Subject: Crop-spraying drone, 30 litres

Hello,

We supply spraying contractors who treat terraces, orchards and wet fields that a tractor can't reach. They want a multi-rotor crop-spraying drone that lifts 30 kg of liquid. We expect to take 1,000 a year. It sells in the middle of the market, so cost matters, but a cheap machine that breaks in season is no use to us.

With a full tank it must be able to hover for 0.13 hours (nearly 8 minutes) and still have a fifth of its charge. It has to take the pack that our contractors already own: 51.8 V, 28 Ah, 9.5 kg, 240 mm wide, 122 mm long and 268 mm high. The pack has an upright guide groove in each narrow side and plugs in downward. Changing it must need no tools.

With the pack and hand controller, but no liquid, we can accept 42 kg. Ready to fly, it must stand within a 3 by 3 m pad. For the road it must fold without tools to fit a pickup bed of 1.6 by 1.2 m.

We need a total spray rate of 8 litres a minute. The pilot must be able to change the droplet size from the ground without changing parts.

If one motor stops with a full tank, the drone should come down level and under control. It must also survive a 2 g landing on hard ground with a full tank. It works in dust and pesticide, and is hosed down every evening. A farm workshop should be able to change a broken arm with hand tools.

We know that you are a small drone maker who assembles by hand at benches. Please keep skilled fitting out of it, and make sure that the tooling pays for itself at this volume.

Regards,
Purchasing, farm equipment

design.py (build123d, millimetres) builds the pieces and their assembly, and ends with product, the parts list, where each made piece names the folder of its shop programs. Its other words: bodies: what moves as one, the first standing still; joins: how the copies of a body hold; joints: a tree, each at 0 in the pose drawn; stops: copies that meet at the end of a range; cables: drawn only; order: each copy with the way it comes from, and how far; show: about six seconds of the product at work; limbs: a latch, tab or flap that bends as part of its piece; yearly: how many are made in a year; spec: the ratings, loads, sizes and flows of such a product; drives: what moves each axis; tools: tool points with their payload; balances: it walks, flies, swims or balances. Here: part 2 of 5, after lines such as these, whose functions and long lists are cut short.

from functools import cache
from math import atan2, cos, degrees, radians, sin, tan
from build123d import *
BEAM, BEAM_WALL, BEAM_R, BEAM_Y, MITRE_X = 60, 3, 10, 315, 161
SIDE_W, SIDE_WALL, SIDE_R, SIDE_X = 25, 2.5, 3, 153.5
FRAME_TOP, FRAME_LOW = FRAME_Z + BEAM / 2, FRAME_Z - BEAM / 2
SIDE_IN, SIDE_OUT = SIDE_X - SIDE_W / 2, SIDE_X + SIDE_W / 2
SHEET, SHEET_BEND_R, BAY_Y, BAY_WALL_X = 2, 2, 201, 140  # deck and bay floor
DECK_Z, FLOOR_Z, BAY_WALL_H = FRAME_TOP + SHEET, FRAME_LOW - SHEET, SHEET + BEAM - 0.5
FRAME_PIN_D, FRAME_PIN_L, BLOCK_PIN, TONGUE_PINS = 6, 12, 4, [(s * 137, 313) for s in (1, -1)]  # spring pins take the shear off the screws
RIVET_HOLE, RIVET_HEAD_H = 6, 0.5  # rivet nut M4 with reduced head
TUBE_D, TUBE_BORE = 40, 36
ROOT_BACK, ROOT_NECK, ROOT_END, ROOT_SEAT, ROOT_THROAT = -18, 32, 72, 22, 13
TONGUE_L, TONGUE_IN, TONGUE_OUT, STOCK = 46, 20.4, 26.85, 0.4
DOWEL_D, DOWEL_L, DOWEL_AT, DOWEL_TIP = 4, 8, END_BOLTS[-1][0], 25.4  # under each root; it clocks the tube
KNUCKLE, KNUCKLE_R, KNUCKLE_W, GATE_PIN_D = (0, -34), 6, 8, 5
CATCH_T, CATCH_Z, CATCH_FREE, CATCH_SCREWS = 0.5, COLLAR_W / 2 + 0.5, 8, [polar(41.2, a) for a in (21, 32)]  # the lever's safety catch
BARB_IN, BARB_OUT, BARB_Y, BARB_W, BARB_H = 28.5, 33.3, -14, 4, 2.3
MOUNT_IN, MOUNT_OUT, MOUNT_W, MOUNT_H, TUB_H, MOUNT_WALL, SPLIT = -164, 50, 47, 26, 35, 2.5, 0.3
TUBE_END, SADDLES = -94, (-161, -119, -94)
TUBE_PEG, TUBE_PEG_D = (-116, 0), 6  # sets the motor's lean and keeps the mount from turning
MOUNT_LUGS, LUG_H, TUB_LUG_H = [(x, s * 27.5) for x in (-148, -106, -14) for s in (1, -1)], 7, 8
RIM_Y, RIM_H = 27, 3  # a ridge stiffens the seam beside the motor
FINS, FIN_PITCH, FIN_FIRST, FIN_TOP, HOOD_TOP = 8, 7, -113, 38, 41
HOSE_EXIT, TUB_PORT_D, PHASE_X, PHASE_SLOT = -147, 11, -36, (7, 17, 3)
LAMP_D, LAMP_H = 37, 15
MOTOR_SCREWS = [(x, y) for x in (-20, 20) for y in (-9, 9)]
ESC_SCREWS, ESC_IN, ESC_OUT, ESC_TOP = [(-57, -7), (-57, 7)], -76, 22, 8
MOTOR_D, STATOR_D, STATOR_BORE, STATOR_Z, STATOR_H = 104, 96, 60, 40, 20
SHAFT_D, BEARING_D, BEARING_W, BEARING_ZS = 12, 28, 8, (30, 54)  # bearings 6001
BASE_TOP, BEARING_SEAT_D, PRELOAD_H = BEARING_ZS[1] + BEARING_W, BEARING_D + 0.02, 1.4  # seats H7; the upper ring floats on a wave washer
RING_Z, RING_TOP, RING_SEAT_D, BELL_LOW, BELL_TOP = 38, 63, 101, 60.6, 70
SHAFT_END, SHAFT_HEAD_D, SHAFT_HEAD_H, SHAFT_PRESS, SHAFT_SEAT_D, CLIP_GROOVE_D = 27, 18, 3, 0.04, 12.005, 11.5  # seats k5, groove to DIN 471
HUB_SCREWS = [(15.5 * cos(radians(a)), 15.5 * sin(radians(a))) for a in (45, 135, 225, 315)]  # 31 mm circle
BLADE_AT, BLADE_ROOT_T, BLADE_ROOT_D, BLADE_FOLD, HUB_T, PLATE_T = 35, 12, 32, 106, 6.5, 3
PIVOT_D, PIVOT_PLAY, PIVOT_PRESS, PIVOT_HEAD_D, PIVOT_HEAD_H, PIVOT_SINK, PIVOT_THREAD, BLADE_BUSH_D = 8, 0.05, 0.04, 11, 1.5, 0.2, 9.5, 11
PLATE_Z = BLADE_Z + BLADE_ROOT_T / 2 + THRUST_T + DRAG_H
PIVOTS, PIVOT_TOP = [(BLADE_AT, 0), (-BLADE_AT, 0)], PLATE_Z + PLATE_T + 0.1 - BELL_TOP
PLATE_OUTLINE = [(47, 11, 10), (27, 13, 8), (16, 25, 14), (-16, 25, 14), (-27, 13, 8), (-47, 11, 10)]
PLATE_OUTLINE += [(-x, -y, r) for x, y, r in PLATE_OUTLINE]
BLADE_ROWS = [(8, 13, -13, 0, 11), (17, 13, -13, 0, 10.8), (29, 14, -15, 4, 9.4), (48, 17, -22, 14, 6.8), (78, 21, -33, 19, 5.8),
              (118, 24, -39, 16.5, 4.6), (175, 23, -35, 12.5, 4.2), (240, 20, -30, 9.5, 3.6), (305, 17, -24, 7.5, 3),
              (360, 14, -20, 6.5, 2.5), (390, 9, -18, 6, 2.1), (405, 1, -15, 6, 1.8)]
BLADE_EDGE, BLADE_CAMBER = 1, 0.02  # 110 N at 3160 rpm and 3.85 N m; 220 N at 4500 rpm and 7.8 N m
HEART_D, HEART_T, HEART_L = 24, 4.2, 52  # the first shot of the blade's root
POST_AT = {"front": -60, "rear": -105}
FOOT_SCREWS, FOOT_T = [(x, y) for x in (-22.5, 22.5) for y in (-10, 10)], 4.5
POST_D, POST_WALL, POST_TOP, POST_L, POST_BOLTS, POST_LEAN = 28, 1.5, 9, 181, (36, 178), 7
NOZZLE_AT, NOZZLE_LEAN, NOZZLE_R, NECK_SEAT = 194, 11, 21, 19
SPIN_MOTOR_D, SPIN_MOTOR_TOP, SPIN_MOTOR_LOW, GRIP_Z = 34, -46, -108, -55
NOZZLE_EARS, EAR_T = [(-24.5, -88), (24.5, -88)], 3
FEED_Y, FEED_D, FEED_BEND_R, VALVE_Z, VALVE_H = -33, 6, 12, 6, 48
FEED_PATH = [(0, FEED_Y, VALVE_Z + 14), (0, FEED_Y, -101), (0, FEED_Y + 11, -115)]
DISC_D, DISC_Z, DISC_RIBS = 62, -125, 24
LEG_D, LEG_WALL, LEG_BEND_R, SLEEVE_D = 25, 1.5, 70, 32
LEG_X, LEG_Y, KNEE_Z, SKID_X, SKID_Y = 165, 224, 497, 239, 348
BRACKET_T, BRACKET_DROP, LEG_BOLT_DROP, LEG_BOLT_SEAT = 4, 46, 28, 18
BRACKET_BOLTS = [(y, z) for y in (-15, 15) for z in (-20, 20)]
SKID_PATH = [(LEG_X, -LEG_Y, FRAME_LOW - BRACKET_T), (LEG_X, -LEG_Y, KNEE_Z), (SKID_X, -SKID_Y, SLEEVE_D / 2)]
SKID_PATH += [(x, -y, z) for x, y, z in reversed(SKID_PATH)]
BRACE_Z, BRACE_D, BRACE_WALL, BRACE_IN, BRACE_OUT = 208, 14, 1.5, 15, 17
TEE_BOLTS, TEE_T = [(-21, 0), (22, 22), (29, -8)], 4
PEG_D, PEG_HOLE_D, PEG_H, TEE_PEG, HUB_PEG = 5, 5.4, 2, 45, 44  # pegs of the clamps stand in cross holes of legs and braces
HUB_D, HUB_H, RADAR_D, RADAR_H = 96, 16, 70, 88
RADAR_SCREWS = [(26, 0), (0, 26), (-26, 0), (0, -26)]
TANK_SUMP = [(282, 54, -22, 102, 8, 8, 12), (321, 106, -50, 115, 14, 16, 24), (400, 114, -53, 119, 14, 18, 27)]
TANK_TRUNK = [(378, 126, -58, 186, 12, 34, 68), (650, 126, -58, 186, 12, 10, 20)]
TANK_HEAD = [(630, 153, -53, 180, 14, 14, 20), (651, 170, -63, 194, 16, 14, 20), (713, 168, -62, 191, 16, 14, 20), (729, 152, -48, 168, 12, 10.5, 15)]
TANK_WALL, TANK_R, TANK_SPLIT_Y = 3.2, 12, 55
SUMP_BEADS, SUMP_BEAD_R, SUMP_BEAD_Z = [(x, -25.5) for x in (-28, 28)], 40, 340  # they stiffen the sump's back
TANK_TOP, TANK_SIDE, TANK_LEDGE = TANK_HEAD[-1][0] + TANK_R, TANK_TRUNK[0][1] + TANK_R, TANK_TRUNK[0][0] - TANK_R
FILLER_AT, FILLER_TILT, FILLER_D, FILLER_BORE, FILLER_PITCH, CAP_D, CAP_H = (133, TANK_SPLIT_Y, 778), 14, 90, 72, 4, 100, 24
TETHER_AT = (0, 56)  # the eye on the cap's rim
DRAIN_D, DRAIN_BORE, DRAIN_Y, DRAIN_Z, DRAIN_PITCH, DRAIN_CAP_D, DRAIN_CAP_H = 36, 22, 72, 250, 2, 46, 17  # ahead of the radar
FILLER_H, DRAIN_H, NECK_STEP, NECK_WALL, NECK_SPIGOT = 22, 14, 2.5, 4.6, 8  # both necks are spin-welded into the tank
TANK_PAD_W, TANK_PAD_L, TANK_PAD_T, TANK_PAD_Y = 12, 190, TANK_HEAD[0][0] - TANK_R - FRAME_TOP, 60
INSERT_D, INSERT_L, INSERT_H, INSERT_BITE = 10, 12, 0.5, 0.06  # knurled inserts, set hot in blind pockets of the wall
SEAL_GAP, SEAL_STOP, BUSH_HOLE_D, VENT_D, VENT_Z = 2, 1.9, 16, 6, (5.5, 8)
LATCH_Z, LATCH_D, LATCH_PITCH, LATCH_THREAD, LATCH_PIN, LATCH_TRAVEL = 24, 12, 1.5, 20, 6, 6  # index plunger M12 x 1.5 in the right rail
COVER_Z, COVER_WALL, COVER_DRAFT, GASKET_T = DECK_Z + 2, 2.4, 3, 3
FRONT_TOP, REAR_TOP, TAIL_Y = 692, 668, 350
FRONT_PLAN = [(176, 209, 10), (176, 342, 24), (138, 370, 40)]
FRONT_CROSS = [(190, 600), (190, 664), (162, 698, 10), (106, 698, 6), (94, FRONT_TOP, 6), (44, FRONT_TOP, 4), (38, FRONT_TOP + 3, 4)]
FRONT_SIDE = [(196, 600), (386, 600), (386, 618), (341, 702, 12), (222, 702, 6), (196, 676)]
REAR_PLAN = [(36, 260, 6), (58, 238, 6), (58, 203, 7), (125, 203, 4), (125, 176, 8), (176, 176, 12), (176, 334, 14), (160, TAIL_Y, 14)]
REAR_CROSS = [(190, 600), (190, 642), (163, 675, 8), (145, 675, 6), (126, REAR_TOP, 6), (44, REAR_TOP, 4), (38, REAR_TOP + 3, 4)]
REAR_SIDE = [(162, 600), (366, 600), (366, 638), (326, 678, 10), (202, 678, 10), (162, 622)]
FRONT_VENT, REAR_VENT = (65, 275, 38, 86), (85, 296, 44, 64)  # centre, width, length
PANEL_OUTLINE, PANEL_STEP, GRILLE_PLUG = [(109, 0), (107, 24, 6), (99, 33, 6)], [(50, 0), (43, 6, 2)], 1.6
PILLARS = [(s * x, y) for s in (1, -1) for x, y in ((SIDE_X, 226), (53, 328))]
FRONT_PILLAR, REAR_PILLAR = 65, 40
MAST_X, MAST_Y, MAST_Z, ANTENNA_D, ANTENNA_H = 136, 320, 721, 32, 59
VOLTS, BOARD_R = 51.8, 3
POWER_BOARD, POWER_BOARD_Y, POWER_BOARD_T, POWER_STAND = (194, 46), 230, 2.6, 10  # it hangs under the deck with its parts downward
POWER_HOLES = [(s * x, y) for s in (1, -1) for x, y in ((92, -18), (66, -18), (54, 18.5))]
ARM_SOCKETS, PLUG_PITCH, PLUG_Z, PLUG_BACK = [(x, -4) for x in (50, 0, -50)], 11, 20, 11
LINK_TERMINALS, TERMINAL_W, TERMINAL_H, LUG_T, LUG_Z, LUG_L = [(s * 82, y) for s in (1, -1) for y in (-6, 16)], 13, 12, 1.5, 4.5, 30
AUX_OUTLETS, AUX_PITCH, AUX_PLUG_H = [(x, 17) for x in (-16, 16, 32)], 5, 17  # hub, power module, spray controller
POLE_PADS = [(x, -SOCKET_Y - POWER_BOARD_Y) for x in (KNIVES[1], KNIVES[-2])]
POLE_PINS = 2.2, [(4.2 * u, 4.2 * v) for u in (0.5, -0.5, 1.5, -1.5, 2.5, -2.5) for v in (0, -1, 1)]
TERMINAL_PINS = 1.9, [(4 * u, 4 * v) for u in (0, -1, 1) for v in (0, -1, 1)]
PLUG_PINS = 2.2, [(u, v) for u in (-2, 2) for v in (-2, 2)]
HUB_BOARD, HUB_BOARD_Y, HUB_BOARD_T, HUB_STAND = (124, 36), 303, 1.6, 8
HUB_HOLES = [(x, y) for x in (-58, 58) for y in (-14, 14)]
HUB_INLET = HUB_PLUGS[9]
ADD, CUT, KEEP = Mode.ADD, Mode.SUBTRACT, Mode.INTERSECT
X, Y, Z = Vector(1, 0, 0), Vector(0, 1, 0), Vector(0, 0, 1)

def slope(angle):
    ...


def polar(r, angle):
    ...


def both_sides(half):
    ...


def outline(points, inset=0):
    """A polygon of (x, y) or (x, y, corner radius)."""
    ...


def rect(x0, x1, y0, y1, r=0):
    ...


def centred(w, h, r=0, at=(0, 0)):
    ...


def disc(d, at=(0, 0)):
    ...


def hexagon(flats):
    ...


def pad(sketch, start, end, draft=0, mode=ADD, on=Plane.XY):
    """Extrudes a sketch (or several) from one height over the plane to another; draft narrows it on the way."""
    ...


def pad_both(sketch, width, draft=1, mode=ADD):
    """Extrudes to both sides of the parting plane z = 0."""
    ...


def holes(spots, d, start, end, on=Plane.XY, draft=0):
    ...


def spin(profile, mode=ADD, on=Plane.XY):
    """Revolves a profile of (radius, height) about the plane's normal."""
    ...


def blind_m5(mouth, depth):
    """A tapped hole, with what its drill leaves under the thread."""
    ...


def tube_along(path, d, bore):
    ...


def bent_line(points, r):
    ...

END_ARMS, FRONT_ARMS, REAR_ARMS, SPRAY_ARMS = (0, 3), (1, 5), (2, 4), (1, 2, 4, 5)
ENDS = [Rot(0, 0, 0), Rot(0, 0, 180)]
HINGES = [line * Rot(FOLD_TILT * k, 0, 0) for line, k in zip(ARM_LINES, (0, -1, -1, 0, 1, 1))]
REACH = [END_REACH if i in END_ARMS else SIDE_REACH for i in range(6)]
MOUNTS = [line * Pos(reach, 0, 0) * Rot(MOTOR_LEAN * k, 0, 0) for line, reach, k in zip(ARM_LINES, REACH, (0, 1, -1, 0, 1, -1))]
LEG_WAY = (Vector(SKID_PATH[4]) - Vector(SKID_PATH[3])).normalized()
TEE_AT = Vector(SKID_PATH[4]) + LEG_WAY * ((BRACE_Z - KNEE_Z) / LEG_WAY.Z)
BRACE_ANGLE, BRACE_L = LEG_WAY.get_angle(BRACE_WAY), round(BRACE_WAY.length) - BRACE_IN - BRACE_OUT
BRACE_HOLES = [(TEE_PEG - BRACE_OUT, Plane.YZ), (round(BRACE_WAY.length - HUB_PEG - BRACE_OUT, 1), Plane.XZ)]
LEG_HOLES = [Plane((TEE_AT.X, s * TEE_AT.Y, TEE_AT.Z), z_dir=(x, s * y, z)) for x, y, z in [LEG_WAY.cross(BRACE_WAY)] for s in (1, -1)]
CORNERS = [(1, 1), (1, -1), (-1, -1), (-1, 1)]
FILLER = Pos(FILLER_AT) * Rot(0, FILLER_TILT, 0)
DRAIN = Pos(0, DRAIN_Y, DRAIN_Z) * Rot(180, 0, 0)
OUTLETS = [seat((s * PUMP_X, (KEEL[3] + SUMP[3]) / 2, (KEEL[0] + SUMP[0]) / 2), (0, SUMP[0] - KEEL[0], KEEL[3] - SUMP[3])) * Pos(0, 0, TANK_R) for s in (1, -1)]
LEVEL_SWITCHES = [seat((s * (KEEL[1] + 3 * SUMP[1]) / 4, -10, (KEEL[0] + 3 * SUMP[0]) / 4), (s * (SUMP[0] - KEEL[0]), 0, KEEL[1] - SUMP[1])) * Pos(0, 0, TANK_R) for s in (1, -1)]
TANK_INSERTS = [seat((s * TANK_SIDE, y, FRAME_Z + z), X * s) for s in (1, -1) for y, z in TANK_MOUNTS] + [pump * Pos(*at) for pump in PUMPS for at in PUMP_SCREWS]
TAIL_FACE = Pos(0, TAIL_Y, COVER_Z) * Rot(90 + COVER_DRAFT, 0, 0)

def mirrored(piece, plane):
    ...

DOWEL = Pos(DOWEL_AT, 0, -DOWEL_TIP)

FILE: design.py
def make_lock_catch():
    """A leaf on the lever's side. It rides over the gate's barb, which stands in its window until the thumb pushes its tab along the arm."""
    inner, low, high = BARB_IN - 4, BARB_Y - 6, BARB_Y + 6
    with BuildPart() as p:
        pad(outline([(29.5, 24, 3), (37, 27.5, 3), (44.5, 11, 3), (43, high, 3), (51, high, 3), (51, low, 3), (inner, low, 2), (inner, high, 2), (35, 2, 6), (35, 11, 6)]), 0, CATCH_T)
        pad(rect(BARB_IN - 0.5, BARB_OUT + 1, low + 3, high - 3, 0.6), 0, CATCH_T, mode=CUT)
        holes(CATCH_SCREWS, 3.1, 0, CATCH_T)
    return p.part


def arm_tube(arms):
    """It has a dowel hole for each of the two arms that it serves."""
    reach = REACH[arms[0]]
    pad(disc(TUBE_D), ROOT_SEAT - reach, TUBE_END, on=Plane.YZ)
    holes([(0, 0)], TUBE_BORE, -reach, 0, Plane.YZ)
    holes([TUBE_PEG], TUBE_PEG_D + 0.2, 0, TUBE_D)
    for i in arms:
        holes([(0, 0)], DOWEL_D + 0.1, 0, DOWEL_L, Plane(MOUNTS[i].inverse() * HINGES[i] * DOWEL))


def make_end_tube():
    with BuildPart() as p:
        arm_tube(END_ARMS)
    return p.part


def side_tube(arms, lead_at):
    """With a slot for the hose, and one for the aerial's or the atomiser's lead."""
    with BuildPart() as p:
        arm_tube(arms)
        pad([centred(22, 11, 5, (HOSE_EXIT - 5, 0)), centred(11, 7, 3, (lead_at - 1, 0))], 0, -TUBE_D, mode=CUT)
    return p.part


# Motor mount

def mount_top_skin(inset=0):
    with BuildPart() as p:
        pad(rect(MOUNT_IN + inset, MOUNT_OUT - inset, inset - MOUNT_W / 2, MOUNT_W / 2 - inset, 4 - inset), SPLIT, MOUNT_H - inset, 1.5)
        pad(outline(both_sides([(26, -5), (26, 13), (15.5, MOUNT_H + 0.5, 6)]), inset), MOUNT_IN, MOUNT_OUT, mode=KEEP, on=Plane.YZ)
        pad(rect(MOUNT_IN + 3 + inset, SADDLES[1] - inset, inset - 18, 18 - inset, 6 - inset), 15, HOOD_TOP - inset, 3)
        fillet(p.edges().group_by(Axis.Z)[-1], 4 - inset)
    return p.part


def tub_skin(inset=0):
    with BuildPart() as p:
        pad(rect(MOUNT_IN + inset, MOUNT_OUT - inset, inset - MOUNT_W / 2, MOUNT_W / 2 - inset, 4 - inset), -SPLIT, inset - TUB_H, 1.5)
        pad(outline(both_sides([(26, 5), (26, -22), (18, -TUB_H - 0.5, 4)]), inset), MOUNT_IN, MOUNT_OUT, mode=KEEP, on=Plane.YZ)
        pad(outline([(-175, 5), (-175, -15), (-153, -40), (38, -40), (60, -8), (60, 5)], inset), -30, 30, mode=KEEP, on=Plane.XZ)
    return p.part


def mount_half(skin, way, depth, lug_h, screw_d):
    """A hollow half of the mount with its saddles for the tube, its lugs and the lamp's opening."""
    with BuildPart() as room:
        add(skin(MOUNT_WALL))
        pad([centred(2.6, 60, 0, (x, 0)) for x in SADDLES], 0, way * depth, -0.8, CUT)
    add(skin())
    pad([centred(10, 14, 4.5, (x, y * (1 - 2 / abs(y)))) for x, y in MOUNT_LUGS], way * SPLIT, way * lug_h, 2)
    pad(Rot(0, 0, -90) * outline(both_sides([(RIM_Y, MOUNT_LUGS[2][0]), (RIM_Y, 30, 8), (MOUNT_W / 2 - 1, 42)])), way * SPLIT, way * RIM_H, 2)
    add(room.part, mode=CUT)
    holes([(0, 0)], TUBE_D, MOUNT_IN - 1, TUBE_END, Plane.YZ)
    holes([(0, 0)], TUBE_BORE, TUBE_END, TUBE_END + 4, Plane.YZ)
    holes([(0, 0)], LAMP_D + 0.1, MOUNT_OUT - 5, MOUNT_OUT + 1, Plane.YZ)
    holes(MOUNT_LUGS, screw_d, 0, way * lug_h) if screw_d else None


@cache
def mount_top_casting():
    with BuildPart() as p:
        mount_half(mount_top_skin, 1, HOOD_TOP, LUG_H, None)
        pad([centred(2.8, 28, 1, (FIN_FIRST + k * FIN_PITCH, 0)) for k in range(FINS)], MOUNT_H - 1, FIN_TOP, 2)
        pad(disc(TUBE_PEG_D + 0.1, TUBE_PEG), MOUNT_H - 1, TUBE_BORE / 2 - 0.5, 0.8)
        pad([disc(8, at) for at in MOUNT_LUGS if at[0] > TUBE_END], SPLIT, 0.2 - SPLIT, 2)  # the outer lugs close on these pads once the saddles have bitten
        pad(centred(*PHASE_SLOT, (PHASE_X, 0)), MOUNT_H - MOUNT_WALL, MOUNT_H, 4, CUT)
    return p.part


def make_mount_top():
    with BuildPart() as p:
        add(mount_top_casting())
        holes(MOUNT_LUGS, 4, -SPLIT, LUG_H)
        holes(MOTOR_SCREWS, 4.3, 20, MOUNT_H)
        holes(ESC_SCREWS, 3.4, 20, MOUNT_H)
    return p.part


def make_mount_tub():
    bosses = sorted({(at + x, y) for at in POST_AT.values() for x, y in FOOT_SCREWS})
    with BuildPart() as p:
        mount_half(tub_skin, -1, TUB_H, TUB_LUG_H, 4.5)
        pad([disc(7.5, at) for at in bosses], 1 - TUB_H, 12 - TUB_H, 1)
        holes(bosses, 2.9, -TUB_H, 10 - TUB_H, draft=0.6)
        holes([(x, 0) for x in (HOSE_EXIT, *POST_AT.values())], TUB_PORT_D, MOUNT_WALL - TUB_H, -TUB_H, draft=2)
    return p.part


def make_mount_sealant():
    """Fills the clamping gap along one side of the mount."""
    with BuildPart() as p:
        for inset, mode in ((0.6, ADD), (MOUNT_WALL - 0.3, CUT)):
            pad(rect(MOUNT_IN + inset, MOUNT_OUT - inset, inset - MOUNT_W / 2, MOUNT_W / 2 - inset, 4 - inset), -SPLIT, SPLIT, mode=mode)
        pad([rect(MOUNT_IN, 0, -MOUNT_W, TUBE_D / 2), rect(0, MOUNT_OUT, -MOUNT_W, LAMP_D / 2)], -1, 1, mode=CUT)
    return p.part


def make_lamp_lens():
    r = LAMP_D / 2
    with BuildPart() as p:
        spin([(r - 2, -5), (r + 1.5, -5), (r + 1.5, -3.2), (r, -3.2), (r - 0.3, LAMP_H, 12), (0, LAMP_H), (0, LAMP_H - 2), (r - 2.3, LAMP_H - 2, 10)])
    return p.part


# Motor

BASE_DISH = [(0, MOUNT_H), (40, MOUNT_H), (50, 34), (50.2, 36.5)]


@cache
def motor_base_casting():
    seat, bore, top = STATOR_BORE / 2, BEARING_D / 2, STATOR_Z + STATOR_H
    with BuildPart() as p:
        spin([(bore - STOCK, MOUNT_H), *BASE_DISH[1:], (48.2, 36.5), (48, 35), (39.3, 28.2), (32.4, 28.2, 1), (32, STATOR_Z + STOCK), (seat + 0.7, STATOR_Z + STOCK),
              (seat + 0.3, top), (27.8, top), (27, 28.5, 1), (17.8, 28.5, 1), (17, BASE_TOP), (bore - STOCK, BASE_TOP), (bore - 0.8, BEARING_ZS[1] - PRELOAD_H + STOCK),
              (12, BEARING_ZS[1] - PRELOAD_H + STOCK), (11.5, BEARING_ZS[0] + BEARING_W - STOCK), (bore - 0.9, BEARING_ZS[0] + BEARING_W - STOCK)])
        pad([disc(11.5, at) for at in MOTOR_SCREWS], 28, 34, 3)
        pad([Rot(0, 0, a) * centred(5.6, 16, 2.5, (PHASE_X, 0)) for a in range(0, 360, 45)], MOUNT_H, 31, -3, CUT)
    return p.part


def make_motor_base():
    seat, bore = (STATOR_BORE - 0.04) / 2, BEARING_SEAT_D / 2
    with BuildPart() as p:
        add(motor_base_casting())
        spin([(seat, STATOR_Z), (36, STATOR_Z), (36, 61), (seat - 1.5, 61), (seat, STATOR_Z + STATOR_H - 0.5)], CUT)
        spin([(0, MOUNT_H), (bore + 0.5, MOUNT_H), (bore, MOUNT_H + 0.5), (bore, BEARING_ZS[0] + BEARING_W), (12.5, BEARING_ZS[0] + BEARING_W),
              (12.5, BEARING_ZS[1] - PRELOAD_H), (bore, BEARING_ZS[1] - PRELOAD_H), (bore, BASE_TOP - 0.5), (bore + 0.5, BASE_TOP), (0, BASE_TOP)], CUT)
        holes(MOTOR_SCREWS, 4, MOUNT_H, 35)
    return p.part


BELL_CROWN = [(0, BELL_TOP), (44, BELL_TOP, 6), (MOTOR_D / 2 - 0.1, 65.5), (MOTOR_D / 2, RING_TOP - STOCK)]


@cache
def bell_casting():
    seat = RING_SEAT_D / 2 + STOCK
    with BuildPart() as p:
        spin([(5.3, BELL_TOP), *BELL_CROWN[1:], (seat + 0.1, RING_TOP - STOCK), (seat, BELL_LOW), (48.6, BELL_LOW), (48.3, 64.6), (43.4, 67.6), (20.3, 67.6, 1), (20, 63.4),
              (8.6, 63.4), (8.5, BASE_TOP - STOCK), (5.7, BASE_TOP - STOCK)])
        pad([Rot(0, 0, a) * outline([(27, -3, 2), (41, -6, 2), (41, 6, 2), (27, 3, 2)]) for a in range(0, 360, 36)], 67, BELL_TOP, 4, CUT)
    return p.part


def make_motor_bell():
    with BuildPart() as p:
        add(bell_casting())
        spin([((RING_SEAT_D - 0.04) / 2, 58), (55, 58), (55, RING_TOP), ((RING_SEAT_D - 0.04) / 2, RING_TOP)], CUT)
        spin([(0, 58), (12, 58), (12, BASE_TOP), (SHAFT_D / 2, BASE_TOP), (SHAFT_D / 2, BELL_TOP), (0, BELL_TOP)], CUT)
        holes(HUB_SCREWS, 4, 60, BELL_TOP)
    return p.part


def shaft_profile():
    r, hub, head, top = SHAFT_SEAT_D / 2, (SHAFT_D + SHAFT_PRESS) / 2, (SHAFT_HEAD_D - 0.06) / 2, BELL_TOP + SHAFT_HEAD_H
    return [(r - 0.5, SHAFT_END), (r, SHAFT_END + 0.5), (r, BASE_TOP), (hub, BASE_TOP + 0.5), (hub, BELL_TOP), (head, BELL_TOP), (head, top)]


def make_motor_shaft():
    with BuildPart() as p:
        spin([(0, SHAFT_END), *shaft_profile(), (0, BELL_TOP + SHAFT_HEAD_H)])
        spin([(CLIP_GROOVE_D / 2, BEARING_ZS[0] - 1.1), (8, BEARING_ZS[0] - 1.1), (8, BEARING_ZS[0]), (CLIP_GROOVE_D / 2, BEARING_ZS[0])], CUT)
    return p.part


@cache
def blade_hub_casting():
    height = PLATE_Z - BELL_TOP
    with BuildPart() as p:
        pad(outline([(46, 9, 8), (19, 24, 8), (-19, 24, 8), (-46, 9, 8), (-46, -9, 8), (-19, -24, 8), (19, -24, 8), (46, -9, 8)]), 0, HUB_T, 2)
        pad(centred(36, 40, 9.5), HUB_T, height, 2)
        holes([(0, 0)], SHAFT_HEAD_D - 1, 0, 4, draft=3)
        holes(HUB_SCREWS, 4.3, 0, height, draft=-1.5)
        pad([centred(28, 10, 3), centred(10, 32, 3), disc(21)], 4, height, -2.5, CUT)
    return p.part


def make_blade_hub():
    with BuildPart() as p:
        add(blade_hub_casting())
        holes([(0, 0)], SHAFT_HEAD_D, 0, 5)
        holes(PIVOTS, PIVOT_D, 0, HUB_T)
        holes(PIVOTS, PIVOT_HEAD_D + 0.5, 0, PIVOT_HEAD_H + PIVOT_SINK)
    return p.part


def make_blade_plate():
    with BuildPart() as p:
        pad(outline(PLATE_OUTLINE), 0, PLATE_T)
        holes(HUB_SCREWS, 4.3, 0, PLATE_T)
        holes(PIVOTS, PIVOT_D, 0, PLATE_T)
    return p.part


def make_blade_pin():
    """Pressed into the hub from below; its plain shank lies in hub and plate, and its screw seats on its end."""
    r, tight, head, under = (PIVOT_D - PIVOT_PLAY) / 2, (PIVOT_D + PIVOT_PRESS) / 2, PIVOT_HEAD_D / 2, PIVOT_SINK + PIVOT_HEAD_H
    with BuildPart() as p:
        spin([(0, PIVOT_SINK), (head, PIVOT_SINK), (head, under), (tight, under), (tight, HUB_T - 0.5), (r, HUB_T), (r, PIVOT_TOP - 0.5), (r - 0.5, PIVOT_TOP), (0, PIVOT_TOP)])
        blind_m5(Plane((0, 0, PIVOT_TOP), z_dir=-Z), PIVOT_THREAD)
    return p.part


def blade_oval(x):
    return max(0, min(1, (60 - x) / 40))


def blade_arch(x, chord, t):
    return 4 * t * (1 - t) * BLADE_CAMBER * chord * (1 - blade_oval(x))


def blade_section(x, lead, trail, angle, thick):
    """An aerofoil with a narrow land at each edge; toward the root it fills out to an oval."""
    oval, skins = blade_oval(x), []
    for way, share in ((1, 0.8 - 0.3 * oval), (-1, 0.2 + 0.3 * oval)):
        points = []
        for t, foil in ((0, 0), (0.04, 0.45), (0.14, 0.83), (0.32, 1), (0.55, 0.85), (0.8, 0.45), (0.95, 0.12), (1, 0)):
            y, full = lead + (trail - lead) * t, foil * (1 - oval) + oval * (4 * t * (1 - t)) ** 0.45
            points.append(Vector(x, y, y * slope(angle) + blade_arch(x, lead - trail, t) + way * (BLADE_EDGE / 2 + share * full * (thick - BLADE_EDGE))))
        skins.append(Edge.make_spline(points, parameters=[0, 0.07, 0.18, 0.35, 0.56, 0.79, 0.94, 1]))
    return Face(Wire([skins[0], Edge.make_line(skins[0] @ 1, skins[1] @ 1), skins[1], Edge.make_line(skins[1] @ 0, skins[0] @ 0)]))


@cache
def blade_skin():
    with BuildPart() as p:
        loft([blade_section(*row) for row in BLADE_ROWS])
        r, h, bore = BLADE_ROOT_D / 2, BLADE_ROOT_T / 2, BLADE_BUSH_D / 2
        spin([(bore, -h), (r - 0.2, -h), (r, 0), (r - 0.2, h), (bore, h)], on=Plane(ENDS[1]))
        pad_both(rect(-r - 0.2, 1 - r, -3.5, 3.5), 5)  # gate pad
    return p.part


def make_blade_heart():
    """Moulded round the bush, in the blade's own nylon. It goes hot into the blade's mould, which holds it by bush and pips."""
    half = HEART_T / 2
    with BuildPart() as p:
        pad([disc(HEART_D), Rot(0, 0, -90) * outline(both_sides([(9, 0), (8.5, 30, 20), (4, HEART_L, 3)]))], half, -half, 1)
        pad(outline([(18, -half), (HEART_L, half - 1.2), (HEART_L, -half)]), -HEART_D, HEART_D, mode=CUT, on=Plane.XZ)
        pad_both(disc(3, (10, 0)), BLADE_ROOT_T)
        holes([(0, 0)], BLADE_BUSH_D, -half, half)
    return p.part


@cache
def make_blade_ccw():
    """Two shots make the root solid and free of voids. At full speed it pulls 3.7 kN: 28 MPa under the bush, 29 MPa in the neck."""
    with BuildPart() as p:
        add(blade_skin())
        add(make_blade_heart(), mode=CUT)
    return p.part


def make_blade_bush():  # its knurl is left out
    return ring(PIVOT_D, BLADE_BUSH_D, BLADE_ROOT_T)


def make_blade_cw():
    return mirrored(make_blade_ccw(), Plane.XZ)


# Nozzles

FOOT_FACE = Plane(Rot(POST_LEAN, 0, 0))


@cache
def post_foot_moulding():
    r = POST_D / 2 - POST_WALL - 0.18
    with BuildPart() as p:
        pad(centred(56, 33, 6), 4, -8, 1)
        split(bisect_by=FOOT_FACE.offset(-FOOT_T), keep=Keep.TOP)
        spin([(0, 3), (POST_D / 2 + 0.3, 3), (POST_D / 2, -POST_TOP), (r, -POST_TOP), (r - 0.35, -45), (r - 1, -46), (0, -46)])
        split(bisect_by=FOOT_FACE, keep=Keep.BOTTOM)
        holes([(0, 0)], 19.6, 4, -47, draft=0.6)
        holes([(x, y * cos(radians(POST_LEAN)) + 0.2) for x, y in FOOT_SCREWS], 4.2, 4, -8)
    return p.part


def make_post_foot():
    with BuildPart() as p:
        add(post_foot_moulding())
        holes([(0, -POST_BOLTS[0])], 4.2, -20, 20, Plane.XZ)
    return p.part


def make_nozzle_post():
    with BuildPart() as p:
        pad(disc(POST_D), -POST_TOP, -POST_TOP - POST_L)
        holes([(0, 0)], POST_D - 2 * POST_WALL, 0, -NOZZLE_AT)
        holes([(0, -POST_BOLTS[0])], 4.2, -20, 20, Plane.XZ)
        holes([(0, -POST_BOLTS[1])], 4.2, -20, 20, Plane.YZ)
    return p.part


NECK = Plane(Rot(-NOZZLE_LEAN, 0, 0) * ENDS[1])
NECK_BOLT = polar(NOZZLE_AT - POST_BOLTS[1], 90 - NOZZLE_LEAN)
BARREL, FEED = Plane(ENDS[1]), Plane(Pos(0, FEED_Y, 0) * ENDS[1])


def nozzle_skin():
    with BuildPart() as p:
        spin([(0, 4), (15, 4), (NOZZLE_R, -8), (NOZZLE_R, -62), (19.5, -66), (19.5, SPIN_MOTOR_LOW - 2.4, 2), (0, SPIN_MOTOR_LOW - 3.2)], on=BARREL)
        spin([(0, 29), (16.4, 28), (18.4, -9), (0, -9)], on=NECK)
        spin([(0, -9), (9, -10), (14, -18), (14, -58), (9, -64), (0, -65)], on=FEED)
        pad(disc(11, NECK_BOLT), 0, NECK_SEAT, 2, on=Plane.YZ)
        pad([centred(14, 9, 4, (y * 0.89, z)) for y, z in NOZZLE_EARS], 0, EAR_T, 2, on=Plane.YZ)
        split(bisect_by=Plane.YZ, keep=Keep.TOP)
    return p.part


def make_right_nozzle_shell():
    """Two shells close on each other round the post. An O-ring grips the disc's motor, and a rubber bush the feed pipe."""
    r, post_end = SPIN_MOTOR_D / 2 + 0.1, NOZZLE_AT - POST_TOP - POST_L
    with BuildPart() as p:
        add(nozzle_skin())
        spin([(0, -1), (14, -2), (18.5, -9), (18.5, SPIN_MOTOR_TOP + 2.4), (13, SPIN_MOTOR_TOP + 2.2), (13, SPIN_MOTOR_TOP + 0.2), (r, SPIN_MOTOR_TOP),
              (r, GRIP_Z + 1.4), (r + 1.5, GRIP_Z + 1.3), (r + 1.5, GRIP_Z - 1.3), (r, GRIP_Z - 1.4), (r, SPIN_MOTOR_LOW), (8, SPIN_MOTOR_LOW - 0.4), (8, -115), (0, -115)], CUT, BARREL)
        spin([(0, 31), (POST_D / 2, 31), (POST_D / 2, post_end), (12.5, post_end - 0.2), (12.5, -6), (0, -6)], CUT, NECK)
        spin([(0, 0), (FEED_D / 2, 0), (FEED_D / 2, -12), (7.6, -12.4), (11.5, -18.7), (11.5, -57), (7.7, -61.6), (FEED_D / 2, -62), (FEED_D / 2, -70), (0, -70)], CUT, FEED)
        holes([NECK_BOLT], 4.3, 0, 25, Plane.YZ)
        holes(NOZZLE_EARS, 3.3, 0, EAR_T, Plane.YZ)
    return p.part


def make_left_nozzle_shell():
    return mirrored(make_right_nozzle_shell(), Plane.YZ)


def make_feed_pipe():
    return tube_along(bent_line(FEED_PATH, FEED_BEND_R), FEED_D, FEED_D - 2)


def make_spray_disc():
    """Ribs fling the liquid to the rim; a flat in the hub takes the motor's torque."""
    r = DISC_D / 2
    with BuildPart() as p:
        spin([(1.7, 0), (r, 0), (r, 2), (6.2, 2, 1), (6, 12), (1.7, 12)])
        pad([Rot(0, 0, k * 360 / DISC_RIBS) * rect(13, r - 0.6, -0.6, 0.6) for k in range(DISC_RIBS)], 2, 4.6, 2)
        pad(flatted(6.02), 3, 12, -0.55, CUT)
    return p.part


def flatted(d):
    with BuildSketch() as s:
        Circle(d / 2)
        add(rect(d / 2 - 0.7, d, -d, d), mode=CUT)
    return s.face()


# Landing gear

def make_skid():
    with BuildPart() as p:
        add(tube_along(bent_line(SKID_PATH, LEG_BEND_R), LEG_D, LEG_D - 2 * LEG_WALL))
        holes([(LEG_X, FRAME_LOW - LEG_BOLT_DROP)], 5.3, -SKID_Y, SKID_Y, Plane.XZ)
        for across in LEG_HOLES:
            holes([(0, 0)], PEG_HOLE_D, -LEG_D, LEG_D, across)
    return p.part


def make_skid_sleeve():
    """A length of hose pushed over the bend. The corner of the bend is its origin; the runner lies along x."""
    return tube_along(bent_line([(135, 0, 0), (0, 0, 0), (*polar(100, LEG_WAY.get_angle(-Y)), 0)], LEG_BEND_R), SLEEVE_D, LEG_D - 1)


@cache
def leg_bracket_moulding():
    """Its origin is on the lower outer edge of the side beam."""
    leg = (LEG_X - SIDE_OUT, 0)
    with BuildPart() as p:
        pad(rect(1.5 - SIDE_W, BRACKET_T + 1, -23.5, 23.5, 1), 0, -BRACKET_T, 1)
        pad([disc(32, leg), centred(11, 2 * LEG_BOLT_SEAT + 0.5, 1, leg)], 0, -BRACKET_DROP, 0.5)
        pad(rect(0, BRACKET_T + 0.5, -23, 23, 1), 0, BEAM - 2, 0.5)
        with BuildPart():
            pad(rect(2, 14, -1.8, 1.8), 0, 40, 0.5)
            pad(outline([(2, 0), (13, 0), (2, 40)]), -5, 5, mode=KEEP, on=Plane.XZ)
        holes([leg], LEG_D + 0.3, -BRACKET_T, -BRACKET_DROP, draft=-0.5)
    return p.part


def make_leg_bracket():
    with BuildPart() as p:
        add(leg_bracket_moulding())
        holes([(y, BEAM / 2 + z) for y, z in BRACKET_BOLTS], 5.5, -1, 10, Plane.YZ)
        holes([(LEG_X - SIDE_OUT, -LEG_BOLT_DROP)], 5.3, -20, 20, Plane.XZ)
    return p.part


TEE_BRANCH = Plane((0, 0, 0), x_dir=-Z, z_dir=(*polar(1, 90 - BRACE_ANGLE), 0))
TEE_RUN = Plane((0, 0, 0), x_dir=-Z, z_dir=Y)


def tee_skin():
    with BuildPart() as p:
        spin([(0, -21), (2, -21), (15.5, -20), (15.5, 30), (2, 31), (0, 31)], on=TEE_RUN)
        spin([(0, 0), (10, 0), (10, 62), (2, 63), (0, 63)], on=TEE_BRANCH)
        pad(outline([(-27, -7, 4), (-10, -17), (30, -17, 6), (50, 8), (46, 20), (24, 30, 5), (-10, 24), (-27, 7, 4)]), 0, TEE_T, 2)
        split(bisect_by=Plane.XY, keep=Keep.TOP)
    return p.part


def make_tee_half_a():
    """Half of the clamp that ties a brace to a leg; the leg runs along y."""
    with BuildPart() as p:
        add(tee_skin())
        holes([(0, 0)], LEG_D, -40, 40, TEE_RUN)
        spin([(0, BRACE_OUT - 2), (2, BRACE_OUT - 2), (BRACE_D / 2, BRACE_OUT - 0.5), (BRACE_D / 2, 70), (0, 70)], CUT, TEE_BRANCH)
        for d, at in ((LEG_D, (0, 0)), (BRACE_D, polar(TEE_PEG, 90 - BRACE_ANGLE))):
            pad(disc(PEG_D, at), d / 2 + 0.5, d / 2 - PEG_H, 1)
        holes(TEE_BOLTS, 4.4, 0, TEE_T)
    return p.part


def make_tee_half_b():
    return mirrored(make_tee_half_a(), Plane.XY)


def make_brace():
    with BuildPart() as p:
        pad(disc(BRACE_D), 0, BRACE_L)
        holes([(0, 0)], BRACE_D - 2 * BRACE_WALL, 0, BRACE_L)
        for z, across in BRACE_HOLES:
            holes([(0, z)], PEG_HOLE_D, -BRACE_D, BRACE_D, across)
    return p.part


def brace_hub_skin():
    with BuildPart() as p:
        spin([(0, 0), (HUB_D / 2, 0), (HUB_D / 2, 2), (HUB_D / 2 - 0.5, HUB_H, 4), (0, HUB_H)])
    return p.part


def make_brace_hub():
    """Two of these close round the four braces and carry the radar."""
    with BuildPart() as p:
        add(brace_hub_skin())
        spin([(BRACE_IN + 2, 0), (HUB_D / 2 - 3, 0), (HUB_D / 2 - 3.4, HUB_H - 3, 1.5), (BRACE_IN + 2.3, HUB_H - 3)], CUT)
        spin([(0, 0), (BRACE_IN - 1.7, 0), (BRACE_IN - 1.9, HUB_H - 3), (6, HUB_H - 3), (5.9, HUB_H), (0, HUB_H)], CUT)
        pad([disc(9.6, at) for at in RADAR_SCREWS], HUB_H - 2, 0, 1)
        holes(RADAR_SCREWS, 4.7, 0, HUB_H, draft=0.5)
        for sx, sy in CORNERS:
            holes([(0, 0)], BRACE_D, BRACE_IN / 2, HUB_D, Plane((0, 0, 0), x_dir=-Z, z_dir=(sx * TEE_AT.X, sy * TEE_AT.Y, 0)))
            pad(disc(PEG_D, polar(HUB_PEG, degrees(atan2(sy * TEE_AT.Y, sx * TEE_AT.X)))), HUB_H - 2, BRACE_D / 2 - PEG_H, 0.6)
    return p.part


# Tank

def tank_block(rows, inset):
    with BuildPart() as p:
        ConvexPolyhedron([(*at, z) for z, x, y0, y1, c, cx, cy in rows for at in both_sides([(x - c, y0), (x, y0 + c), (x, y1 - cy), (x - cx, y1)])])
        offset(amount=TANK_R - inset, kind=Kind.ARC)
    return p.part


def creases(shape):
    """The edges at which two faces meet without a blend."""
    normals = {}
    for face in shape.faces():
        for edge in face.edges():
            normals.setdefault(edge, []).append(face.normal_at(edge @ 0.5))
    return [edge for edge, pair in normals.items() if pair[0].get_angle(pair[-1]) > 20]


@cache
def tank_skin(inset=0):
    top, filler, drain = TANK_TOP, FILLER_D / 2 + 4 - inset, DRAIN_D / 2 + 4 - inset
    with BuildPart() as p:
        for rows in (TANK_SUMP, TANK_TRUNK, TANK_HEAD):
            add(tank_block(rows, inset))
        pad(outline(both_sides([(78, -80), (46, -57, 12)]), -inset), 600, top + 5, mode=CUT, on=Plane(Pos(0, -63, top) * Rot(-8, 0, 0) * Pos(0, 63, -top)))
        pad(outline(both_sides([(84, 214), (38, 168, 12)]), -inset), 630, top + 20, mode=CUT, on=Plane(Pos(0, 168, top) * Rot(28, 0, 0) * Pos(0, -168, -top)))
        spin([(0, -FILLER_H - inset), (filler, -FILLER_H - inset, 4 - inset), (filler + 2, -55), (filler - 18, -70), (0, -70)], on=Plane(FILLER * Rot(0, 0, 150)))
        spin([(0, -DRAIN_H - inset), (drain, -DRAIN_H - inset, 4 - inset), (drain + 4, -29 - inset), (0, -29 - inset)], on=Plane(DRAIN * Rot(0, 0, 30)))
        fillet([edge for edge in creases(p.part) if edge.center().Z < TANK_TRUNK[0][0]], 3 + inset)
        if inset:
            fillet([edge for edge in creases(p.part) if (edge @ 0.5 - FILLER.position).length < 80 or abs((edge @ 0.5).Z - TANK_HEAD[0][0]) < 20], 2.2)
        for at in SUMP_BEADS:
            r = SUMP_BEAD_R - inset
            spin([(0, -r), (r, -r, r - 2), (r, 50), (0, 50)], on=Plane((*at, SUMP_BEAD_Z)))
        for place in TANK_INSERTS:  # the wall closes over each insert
            spin([(0, 1), (INSERT_D / 2 + inset, 1), (INSERT_D / 2 + inset, -INSERT_L - inset, 1 + inset), (0, -INSERT_L - inset)], CUT, Plane(place))
    return p.part

def tank_holes():
    return [([FILLER * Pos(0, 0, -FILLER_H)], FILLER_D - 2 * NECK_STEP), ([DRAIN * Pos(0, 0, -DRAIN_H)], DRAIN_D - 2 * NECK_STEP), (OUTLETS + LEVEL_SWITCHES, BUSH_HOLE_D)]


def make_tank():
    with BuildPart() as p:
        add(tank_skin())
        add(tank_skin(TANK_WALL), mode=CUT)
        add([place * Solid.make_cylinder(d / 2, 8, Plane.XY.offset(-6)) for places, d in tank_holes() for place in places], mode=CUT)
    return p.part


def neck(thread, pitch, bore, height, stock):
    """Its pilot clears the run-out of the cap's thread. stock: what the moulding has on its thread."""
    r, pilot, end = thread / 2, thread / 2 - 0.65 * pitch, -height - NECK_SPIGOT
    with BuildPart() as p:
        spin([(bore / 2, 0), (pilot - 0.1, 0), (pilot, -pitch - 0.8), (r + stock / 2, -pitch - 1.4), (r + 1.2 * stock, -height), (r - NECK_STEP, -height),
              (r - NECK_STEP - 0.1, end), (r - NECK_WALL + 0.3, end), (r - NECK_WALL, -2.5, 1), (bore / 2, -2.5)])
    return p.part


def make_filler_neck(stock=0):
    return neck(FILLER_D, FILLER_PITCH, FILLER_BORE, FILLER_H, stock)


def make_drain_neck(stock=0):
    return neck(DRAIN_D, DRAIN_PITCH, DRAIN_BORE, DRAIN_H, stock)


def screw_cap(d, thread, height, grips, stock):
    """The underside of its crown is z = 0. stock: the depth of the thread, which the moulding lacks."""
    r = thread / 2
    spin([(0, 3), (r + 2.6, 3, 2.5), (r + 3, 3 - height), (r - stock, 3 - height), (r - 1.14 * stock, 0), (0, 0)])
    pad([Rot(0, 0, k * 360 / grips) * rect(r + 1.5, d / 2, -d / 40, d / 40) for k in range(grips)], 3 - height, 0, 1)


def make_filler_cap(stock=0):
    with BuildPart() as p:
        screw_cap(CAP_D, FILLER_D, CAP_H, 18, stock)
        pad([Rot(0, 0, a) * rect(12, 42, -1, 1) for a in range(0, 360, 60)], 3, 5, 2)
        pad(rect(-7, 7, FILLER_D / 2 + 0.5, TETHER_AT[1] + 5, 2), 3 - CAP_H, 6 - CAP_H, 1)
        holes([TETHER_AT], 4, 3 - CAP_H, 6 - CAP_H, draft=-2)
        spin([(0, VENT_Z[1]), (13, VENT_Z[1], 2), (14, 2), (0, 2)])
        spin([(0, 0), (11, 0), (10.4, VENT_Z[0]), (0, VENT_Z[0])], CUT)
        holes([(0, 0)], VENT_D, *VENT_Z)
    return p.part


def make_drain_cap(stock=0):
    with BuildPart() as p:
        screw_cap(DRAIN_CAP_D, DRAIN_D, DRAIN_CAP_H, 10, stock)
        spin([(9.8, 0), (11.5, 0), (11.5, -SEAL_STOP), (10, -SEAL_STOP)])  # keeps the O-ring, and stops its squeeze at 24 %
    return p.part


def strainer_skin():
    r = FILLER_BORE / 2
    with BuildPart() as p:
        spin([(0, SEAL_STOP), (r + 2.5, SEAL_STOP), (r + 2.5, 0), (r - 0.6, 0), (r - 6, -60, 3), (0, -60)])
    return p.part


def make_strainer():
    """Its flange centres the filler's O-ring, and stops its squeeze at 24 %."""
    r = FILLER_BORE / 2
    with BuildPart() as p:
        add(strainer_skin())
        spin([(0, SEAL_STOP), (r - 2.1, SEAL_STOP), (r - 7.5, -58.4, 1.5), (0, -58.4)], CUT)
        pad([centred(1.4, 2 * (25 ** 2 - x ** 2) ** 0.5, 0, (x, 0)) for x in range(-22, 23, 4)], -61, -58, mode=CUT)
    return p.part


# Covers

def cover_block(plan, cross, side, inset):
    pad(outline(both_sides(plan), inset), COVER_Z, COVER_Z + 85, COVER_DRAFT)
    pad(outline(both_sides(cross), inset), -150, -400, mode=KEEP, on=Plane.XZ)
    pad(outline(side, inset), -200, 200, mode=KEEP, on=Plane.YZ)


def cover_wells(pillar, inset):
    holes(PILLARS, 9.5 + 1.5 * inset, DECK_Z + pillar + COVER_WALL - inset, MAST_Z, draft=-2)


@cache
def front_skin(inset=0):
    with BuildPart() as p:
        cover_block(FRONT_PLAN, FRONT_CROSS, FRONT_SIDE, inset)
        pad(outline(both_sides([(24, 0, 4), (54, 26)]), -inset), -70, 30, mode=CUT, on=Plane((0, 331, FRONT_TOP), x_dir=-X, z_dir=(0, 0.66, -0.75)).offset(40))
        for s in (1, -1):
            spin([(0, MAST_Z - inset), (20.5 - inset, MAST_Z - inset, 4 - inset), (25 - inset, 660), (0, 660)], on=Plane((s * MAST_X, MAST_Y, 0)))
        cover_wells(FRONT_PILLAR, inset)
    return p.part


@cache
def rear_skin(inset=0):
    with BuildPart() as p:
        cover_block(REAR_PLAN, REAR_CROSS, REAR_SIDE, inset)
        cover_wells(REAR_PILLAR, inset)
    return p.part


def cover(skin, vent, top):
    x, y, w, length = vent
    add(skin())
    add(skin(COVER_WALL), mode=CUT)
    pad([centred(w - 4, length - 4, 2, (s * x, y)) for s in (1, -1)], top - 4, top + 1, mode=CUT)
    holes(PILLARS, 4.5, COVER_Z, MAST_Z)


def make_front_cover():
    with BuildPart() as p:
        cover(front_skin, FRONT_VENT, FRONT_TOP)
        holes([(MAST_X, MAST_Y), (-MAST_X, MAST_Y)], 12.4, MAST_Z - 4, MAST_Z)
    return p.part


def make_rear_cover():
    with BuildPart() as p:
        cover(rear_skin, REAR_VENT, REAR_TOP)
        pad(outline(both_sides([(PANEL_OUTLINE[0][0], -1), *PANEL_OUTLINE[1:]]), -0.3), -1, 4, mode=CUT, on=Plane(TAIL_FACE))
    return p.part


def make_tail_panel():
    """Fills the notch in the rear cover, and laps behind it."""
    with BuildPart() as p:
        pad(outline(both_sides(PANEL_OUTLINE)), COVER_WALL, 0)
        pad(outline(both_sides([(114, 2), (112, 27, 4), (103, 34.5, 4)])), COVER_WALL, COVER_WALL + 1.6)
        pad(outline(both_sides([(106, 0), (104, 23, 4), (97, 30, 4)])), COVER_WALL, COVER_WALL + 2, mode=CUT)
        pad(outline(both_sides(PANEL_STEP)), 0, 0.8, mode=CUT)
    return p.part


def grille(vent):
    w, length = vent[2:]
    with BuildPart() as p:
        pad(centred(w, length, 3), 0, 1.2)
        pad(centred(w - 4.3, length - 4.3, 2), 0, -GRILLE_PLUG)
        with BuildSketch(Plane.XY.offset(-2)), GridLocations(5, 0, (w - 8) // 5, 1):
            SlotOverall(length - 10, 2, rotation=90)
        extrude(amount=4, mode=CUT)
    return p.part


def make_front_grille():
    return grille(FRONT_VENT)


def make_rear_grille():
    return grille(REAR_VENT)


def gasket(plan):
    with BuildPart() as p:
        pad(outline(both_sides(plan), -1), 0, GASKET_T)
        pad(outline(both_sides(plan), 4.5), 0, GASKET_T, mode=CUT)
    return p.part


def make_front_gasket():
    return gasket(FRONT_PLAN)


def make_rear_gasket():
    return gasket(REAR_PLAN)


# Circuit boards

def make_power_board():
    poles = [(x + s * PLUG_PITCH / 2, y) for x, y in ARM_SOCKETS for s in (1, -1)]
    with BuildPart() as p:
        pad(centred(*POWER_BOARD, BOARD_R), 0, POWER_BOARD_T)
        holes(POWER_HOLES, 3.2, 0, POWER_BOARD_T)
        for places, (d, pins) in ((POLE_PADS, POLE_PINS), (LINK_TERMINALS, TERMINAL_PINS), (poles, PLUG_PINS)):
            holes([(x + u, y + v) for x, y in places for u, v in pins], d, 0, POWER_BOARD_T)
        holes([(x + s * AUX_PITCH / 2, y) for x, y in AUX_OUTLETS for s in (1, -1)], 1.8, 0, POWER_BOARD_T)
    return p.part


def make_hub_board():
    with BuildPart() as p:
        pad(centred(*HUB_BOARD, BOARD_R), 0, HUB_BOARD_T)
        holes(HUB_HOLES, 3.2, 0, HUB_BOARD_T)
        holes([(HUB_INLET[0] + s * AUX_PITCH / 2, HUB_INLET[1]) for s in (1, -1)], 1.8, 0, HUB_BOARD_T)
    return p.part


# Standard parts

@cache
def cap_screw(d, length):
    head, key = {3: (5.5, 2.5), 4: (7, 3), 5: (8.5, 4), 6: (10, 5)}[d]
    with BuildPart() as p:
        spin([(0, d), (head / 2 - d / 10, d), (head / 2, 0.9 * d), (head / 2, 0), (d / 2, 0), (d / 2, -length), (0, -length)])
        pad(hexagon(key), 0.45 * d, d, mode=CUT)
    return p.part


@cache
def button_screw(d, length):
    head, key = {3: (5.7, 2), 4: (7.6, 2.5), 5: (9.5, 3), 6: (10.5, 4)}[d]
    with BuildPart() as p:
        spin([(0, 0.55 * d), (0.62 * key, 0.55 * d), (0.44 * head, 0.25 * d), (head / 2, 0.08 * d), (head / 2, 0), (d / 2, 0), (d / 2, -length), (0, -length)])
        pad(hexagon(key), 0.2 * d, d, mode=CUT)
    return p.part


def set_screw(d, length):
    with BuildPart() as p:
        spin([(0, 0), (d / 2, 0), (d / 2, d / 6 - length), (d / 3, -length), (0, -length)])
        pad(hexagon(d / 2), 0, -2, mode=CUT)
    return p.part


def tapping_screw(d, length):
    with BuildPart() as p:
        spin([(0, 0.8 * d), (0.64 * d, 0.8 * d), (0.94 * d, 0.45 * d), (0.94 * d, 0), (d / 2, 0), (d / 2, 0.8 * d - length), (0.1 * d, -length), (0, -length)])
        pad([centred(d, 0.8), centred(0.8, d)], 0.3 * d, d, mode=CUT)
    return p.part


@cache
def lock_nut(d):
    flats, body, height = {3: (5.5, 2.4, 4), 4: (7, 3.2, 5), 5: (8, 4.7, 6.2), 6: (10, 5.2, 7)}[d]
    with BuildPart() as p:
        pad(hexagon(flats), 0, body)
        pad(disc(0.94 * flats), body, height, 14)
        holes([(0, 0)], d, 0, height)
    return p.part


def thin_nut(d, flats, height):
    with BuildPart() as p:
        pad(hexagon(flats), 0, height)
        holes([(0, 0)], d, 0, height)
    return p.part


def ring(bore, d, height):
    with BuildPart() as p:
        spin([(bore / 2, 0), (d / 2, 0), (d / 2, height), (bore / 2, height)])
    return p.part


def bearing_ring(bore, d, mode):  # the row of balls is one ring, drawn with the outer race
    with BuildPart() as p:
        add(ring(bore, d, BEARING_W))
        with Locations((0, 0, BEARING_W / 2)):
            Torus((SHAFT_D + BEARING_D) / 4, 2.38 if mode == ADD else 2.4, mode=mode)
    return p.part


def o_ring(bore, cord):
    with BuildPart() as p:
        Torus((bore + cord) / 2, cord / 2)
    return p.part


def grommet(hole, bore, panel):  # its lips are drawn a little narrower than sold
    r, lip = hole / 2, hole / 2 + (hole - bore) / 3
    with BuildPart() as p:
        spin([(bore / 2, -2), (lip, -2), (lip, 0), (r, 0), (r, panel), (lip, panel), (lip, panel + 2), (bore / 2, panel + 2)])
    return p.part


def blind_grommet(hole, panel):
    with BuildPart() as p:
        add(grommet(hole, hole - 4, panel))
        pad(disc(hole), -2, -1)
    return p.part


def cable_seal(hole, panel, ways):  # the slit by which it goes round the leads is left out
    """A grommet whose membrane closes on each lead. The middle of the panel is z = 0."""
    with BuildPart() as p:
        add(Pos(0, 0, -panel / 2) * grommet(hole, hole - 5, panel))
        pad(disc(hole - 2), -0.5, 0.5)
        pad([disc(d, at) for d, *at in ways.values()], -1, 1, mode=CUT)
    return p.part


def make_latch_body():
    with BuildPart() as p:
        spin([(0, 0), (LATCH_D / 2, 0), (LATCH_D / 2, 1 - LATCH_THREAD), (LATCH_D / 2 - 1, -LATCH_THREAD), (0, -LATCH_THREAD)])
        pad(hexagon(14), 0, 7)
        holes([(0, 0)], LATCH_PIN + 0.06, -LATCH_THREAD, 7)
    return p.part


def make_latch_plunger():
    r, tip = LATCH_PIN / 2, -LATCH_THREAD - LATCH_TRAVEL
    with BuildPart() as p:
        spin([(0, tip), (r - 0.5, tip), (r, tip + 0.5), (r, 7), (7.7, 7), (7.7, 15, 8), (13, 22.5, 3), (9, 31.3, 6), (0, 31.3)])
    return p.part


def edging(w, length, r):
    """A rubber channel round a window in the deck."""
    with BuildPart() as p:
        pad(centred(w, length, r), 0, SHEET)
        for z in (-1, SHEET):
            pad(centred(w + 2, length + 2, r + 1), z, z + 1)
        pad(centred(w - 3, length - 3, r - 1.5), -1, SHEET + 1, mode=CUT)
    return p.part


def make_rivet_nut():  # drawn before it is set, without its knurl
    with BuildPart() as p:
        spin([(2.35, RIVET_HEAD_H), (3.45, RIVET_HEAD_H), (3.45, 0), (2.95, 0), (2.95, -9.6), (2.55, -10), (2, -10), (2, -5.5), (2.35, -5.5)])
    return p.part


def make_hose_clip():
    with BuildPart() as p:
        spin([(0, -3), (5, -3), (5, 0), (3, 0), (3, SIDE_WALL), (3.4, SIDE_WALL), (2, SIDE_WALL + 4), (0, SIDE_WALL + 4)])
        pad(centred(3.4, 10), 0, SIDE_WALL + 4, mode=CUT)
        pad(disc(15.4, (0, -9)), -4, 4, on=Plane.XZ)
        pad([disc(12.4, (0, -9)), rect(-4.5, 4.5, -20, -9)], -6, 6, mode=CUT, on=Plane.XZ)
    return p.part


def make_vent_valve():
    """Lets air into the tank, and no liquid out."""
    r, (low, top) = VENT_D / 2, VENT_Z
    with BuildPart() as p:
        spin([(1.2, top + 1), (r + 1, top + 1), (r + 1, top), (r + 0.25, top), (r + 0.25, low), (r + 0.7, low), (1, low - 8), (0, low - 8), (0, low - 7), (1.2, low - 2)])
    return p.part


def membrane(vent):
    """Lets air through a grille, and no spray."""
    with BuildPart() as p:
        pad(centred(vent[2] - 5, vent[3] - 5, 2), -GRILLE_PLUG, -GRILLE_PLUG - 0.3)
    return p.part


def make_phase_grommet():
    w, length, r = PHASE_SLOT
    with BuildPart() as p:
        pad(centred(w + 4, length + 4, r + 2), 0, -1.5)
        pad(centred(w + 0.1, length + 0.1, r), 0, MOUNT_WALL - 0.1)
        pad(centred(w - 1.4, length - 1, 2.5), 0, 2 * MOUNT_WALL + 0.5)
        pad(centred(w - 2.6, length - 2.6, 2.1), -2, 3 * MOUNT_WALL, mode=CUT)
    return p.part


def pillar(height):
    with BuildPart() as p:
        pad(hexagon(7), 0, height)
        holes([(0, 0)], 4, 0, 10)
        holes([(0, 0)], 4, height - 10, height)
    return p.part


def make_gate_pin():  # the ridges of its three grooves are drawn as a cone
    r = GATE_PIN_D / 2
    with BuildPart() as p:
        spin([(0, 0), (r - 0.5, 0), (r, 0.5), (r, 10), (r + 0.04, 20), (0, 20)])
    return p.part


def make_frame_pin():
    r = FRAME_PIN_D / 2
    with BuildPart() as p:
        spin([(r - 1.2, 0), (r - 0.6, 0), (r, -1.3), (r, 1.3 - FRAME_PIN_L), (r - 0.6, -FRAME_PIN_L), (r - 1.2, -FRAME_PIN_L)])
        pad(rect(-0.36, 0.36, -FRAME_PIN_D, 0), 0, -FRAME_PIN_L, mode=CUT)
    return p.part


def make_root_dowel():
    with BuildPart() as p:
        pad(disc(DOWEL_D), 0, DOWEL_L)
        chamfer(p.edges().filter_by(GeomType.CIRCLE), 0.4)
    return p.part


def make_circlip():
    with BuildPart() as p:
        pad([disc(15, (-0.4, 0)), disc(4, (7.2, 2.6)), disc(4, (7.2, -2.6))], 0, 1)
        pad([disc(CLIP_GROOVE_D), rect(0, 10, -0.7, 0.7), disc(1.7, (7.4, 2.7)), disc(1.7, (7.4, -2.7))], 0, 1, mode=CUT)
    return p.part


def wave_washer(bore, d, t, height):
    """Three waves, at the working height."""
    rims = [Edge.make_spline([(*polar(r, a), (height - t) * (1 + cos(radians(3 * a))) / 2) for a in range(0, 360, 10)], periodic=True) for r in (bore / 2, d / 2)]
    with BuildPart() as p:
        extrude(Face.make_surface_from_curves(*rims), amount=t, dir=Z)
    return p.part


def make_tank_insert():  # its knurl and groove are left out
    r = (INSERT_D + INSERT_BITE) / 2
    with BuildPart() as p:
        spin([(2.5, INSERT_H), (r, INSERT_H), (r, -INSERT_L, 1), (0, -INSERT_L), (0, 1.5 - INSERT_L), (2.5, 1.5 - INSERT_L)])
    return p.part


def make_tank_pad():
    with BuildPart() as p:
        pad(centred(TANK_PAD_W, TANK_PAD_L), 0, TANK_PAD_T)
    return p.part


# Units as sold

def make_stator():
    """36 wound teeth."""
    top = STATOR_Z + STATOR_H
    with BuildPart() as p:
        with BuildSketch(Plane.XY.offset(STATOR_Z)):
            Circle(STATOR_D / 2)
            Circle(STATOR_BORE / 2, mode=CUT)
            with PolarLocations(STATOR_D / 2, 36):
                Rectangle(6, 2, mode=CUT)
        extrude(amount=STATOR_H)
        spin([(33.5, STATOR_Z - 4.5, 3), (44, STATOR_Z - 4.5, 3), (44, top + 4.5, 3), (33.5, top + 4.5, 3)])
    return p.part


def make_magnet_ring():
    bore, seat = STATOR_D / 2 + 0.5, RING_SEAT_D / 2
    with BuildPart() as p:
        spin([(seat, RING_Z), (MOTOR_D / 2, RING_Z), (MOTOR_D / 2, RING_TOP), (seat, RING_TOP), (seat, STATOR_Z + STATOR_H), (bore, STATOR_Z + STATOR_H), (bore, STATOR_Z), (seat, STATOR_Z)])
        add(Pos(0, 0, STATOR_Z + 4) * ring(MOTOR_D - 0.8, MOTOR_D, 1.5), mode=CUT)
    return p.part


def make_speed_controller():
    """Potted; its heat block lies against the finned roof of the mount."""
    roof = MOUNT_H - MOUNT_WALL
    with BuildPart() as p:
        pad(rect(ESC_IN, ESC_OUT - 24, -18, 18, 3), -12, ESC_TOP)
        pad([disc(16, (y, -2)) for y in (-9, 9)], ESC_OUT - 26, ESC_OUT, on=Plane.YZ)
        pad(rect(ESC_IN + 1, -44, -11.5, 11.5, 2), ESC_TOP, roof)
        holes(ESC_SCREWS, 3, roof - 8, roof)
    return p.part


def make_lamp_module():
    with BuildPart() as p:
        pad(disc(LAMP_D - 1), -6.6, -5)
        pad([centred(5, 5, 0, polar(7, a)) for a in (90, 210, 330)], -5, -3.4)
    return p.part


def make_disc_motor():
    with BuildPart() as p:
        spin([(0, SPIN_MOTOR_TOP), (SPIN_MOTOR_D / 2, SPIN_MOTOR_TOP), (SPIN_MOTOR_D / 2, SPIN_MOTOR_LOW), (3.03, SPIN_MOTOR_LOW), (3.03, SPIN_MOTOR_TOP - 6), (0, SPIN_MOTOR_TOP - 6)])
    return p.part


def make_disc_motor_shaft():
    with BuildPart() as p:
        pad(disc(6), SPIN_MOTOR_TOP - 6.1, DISC_Z + 13)
        pad(flatted(6), DISC_Z + 13, DISC_Z + 3)
        holes([(0, 0)], 3, DISC_Z, DISC_Z + 11)
    return p.part
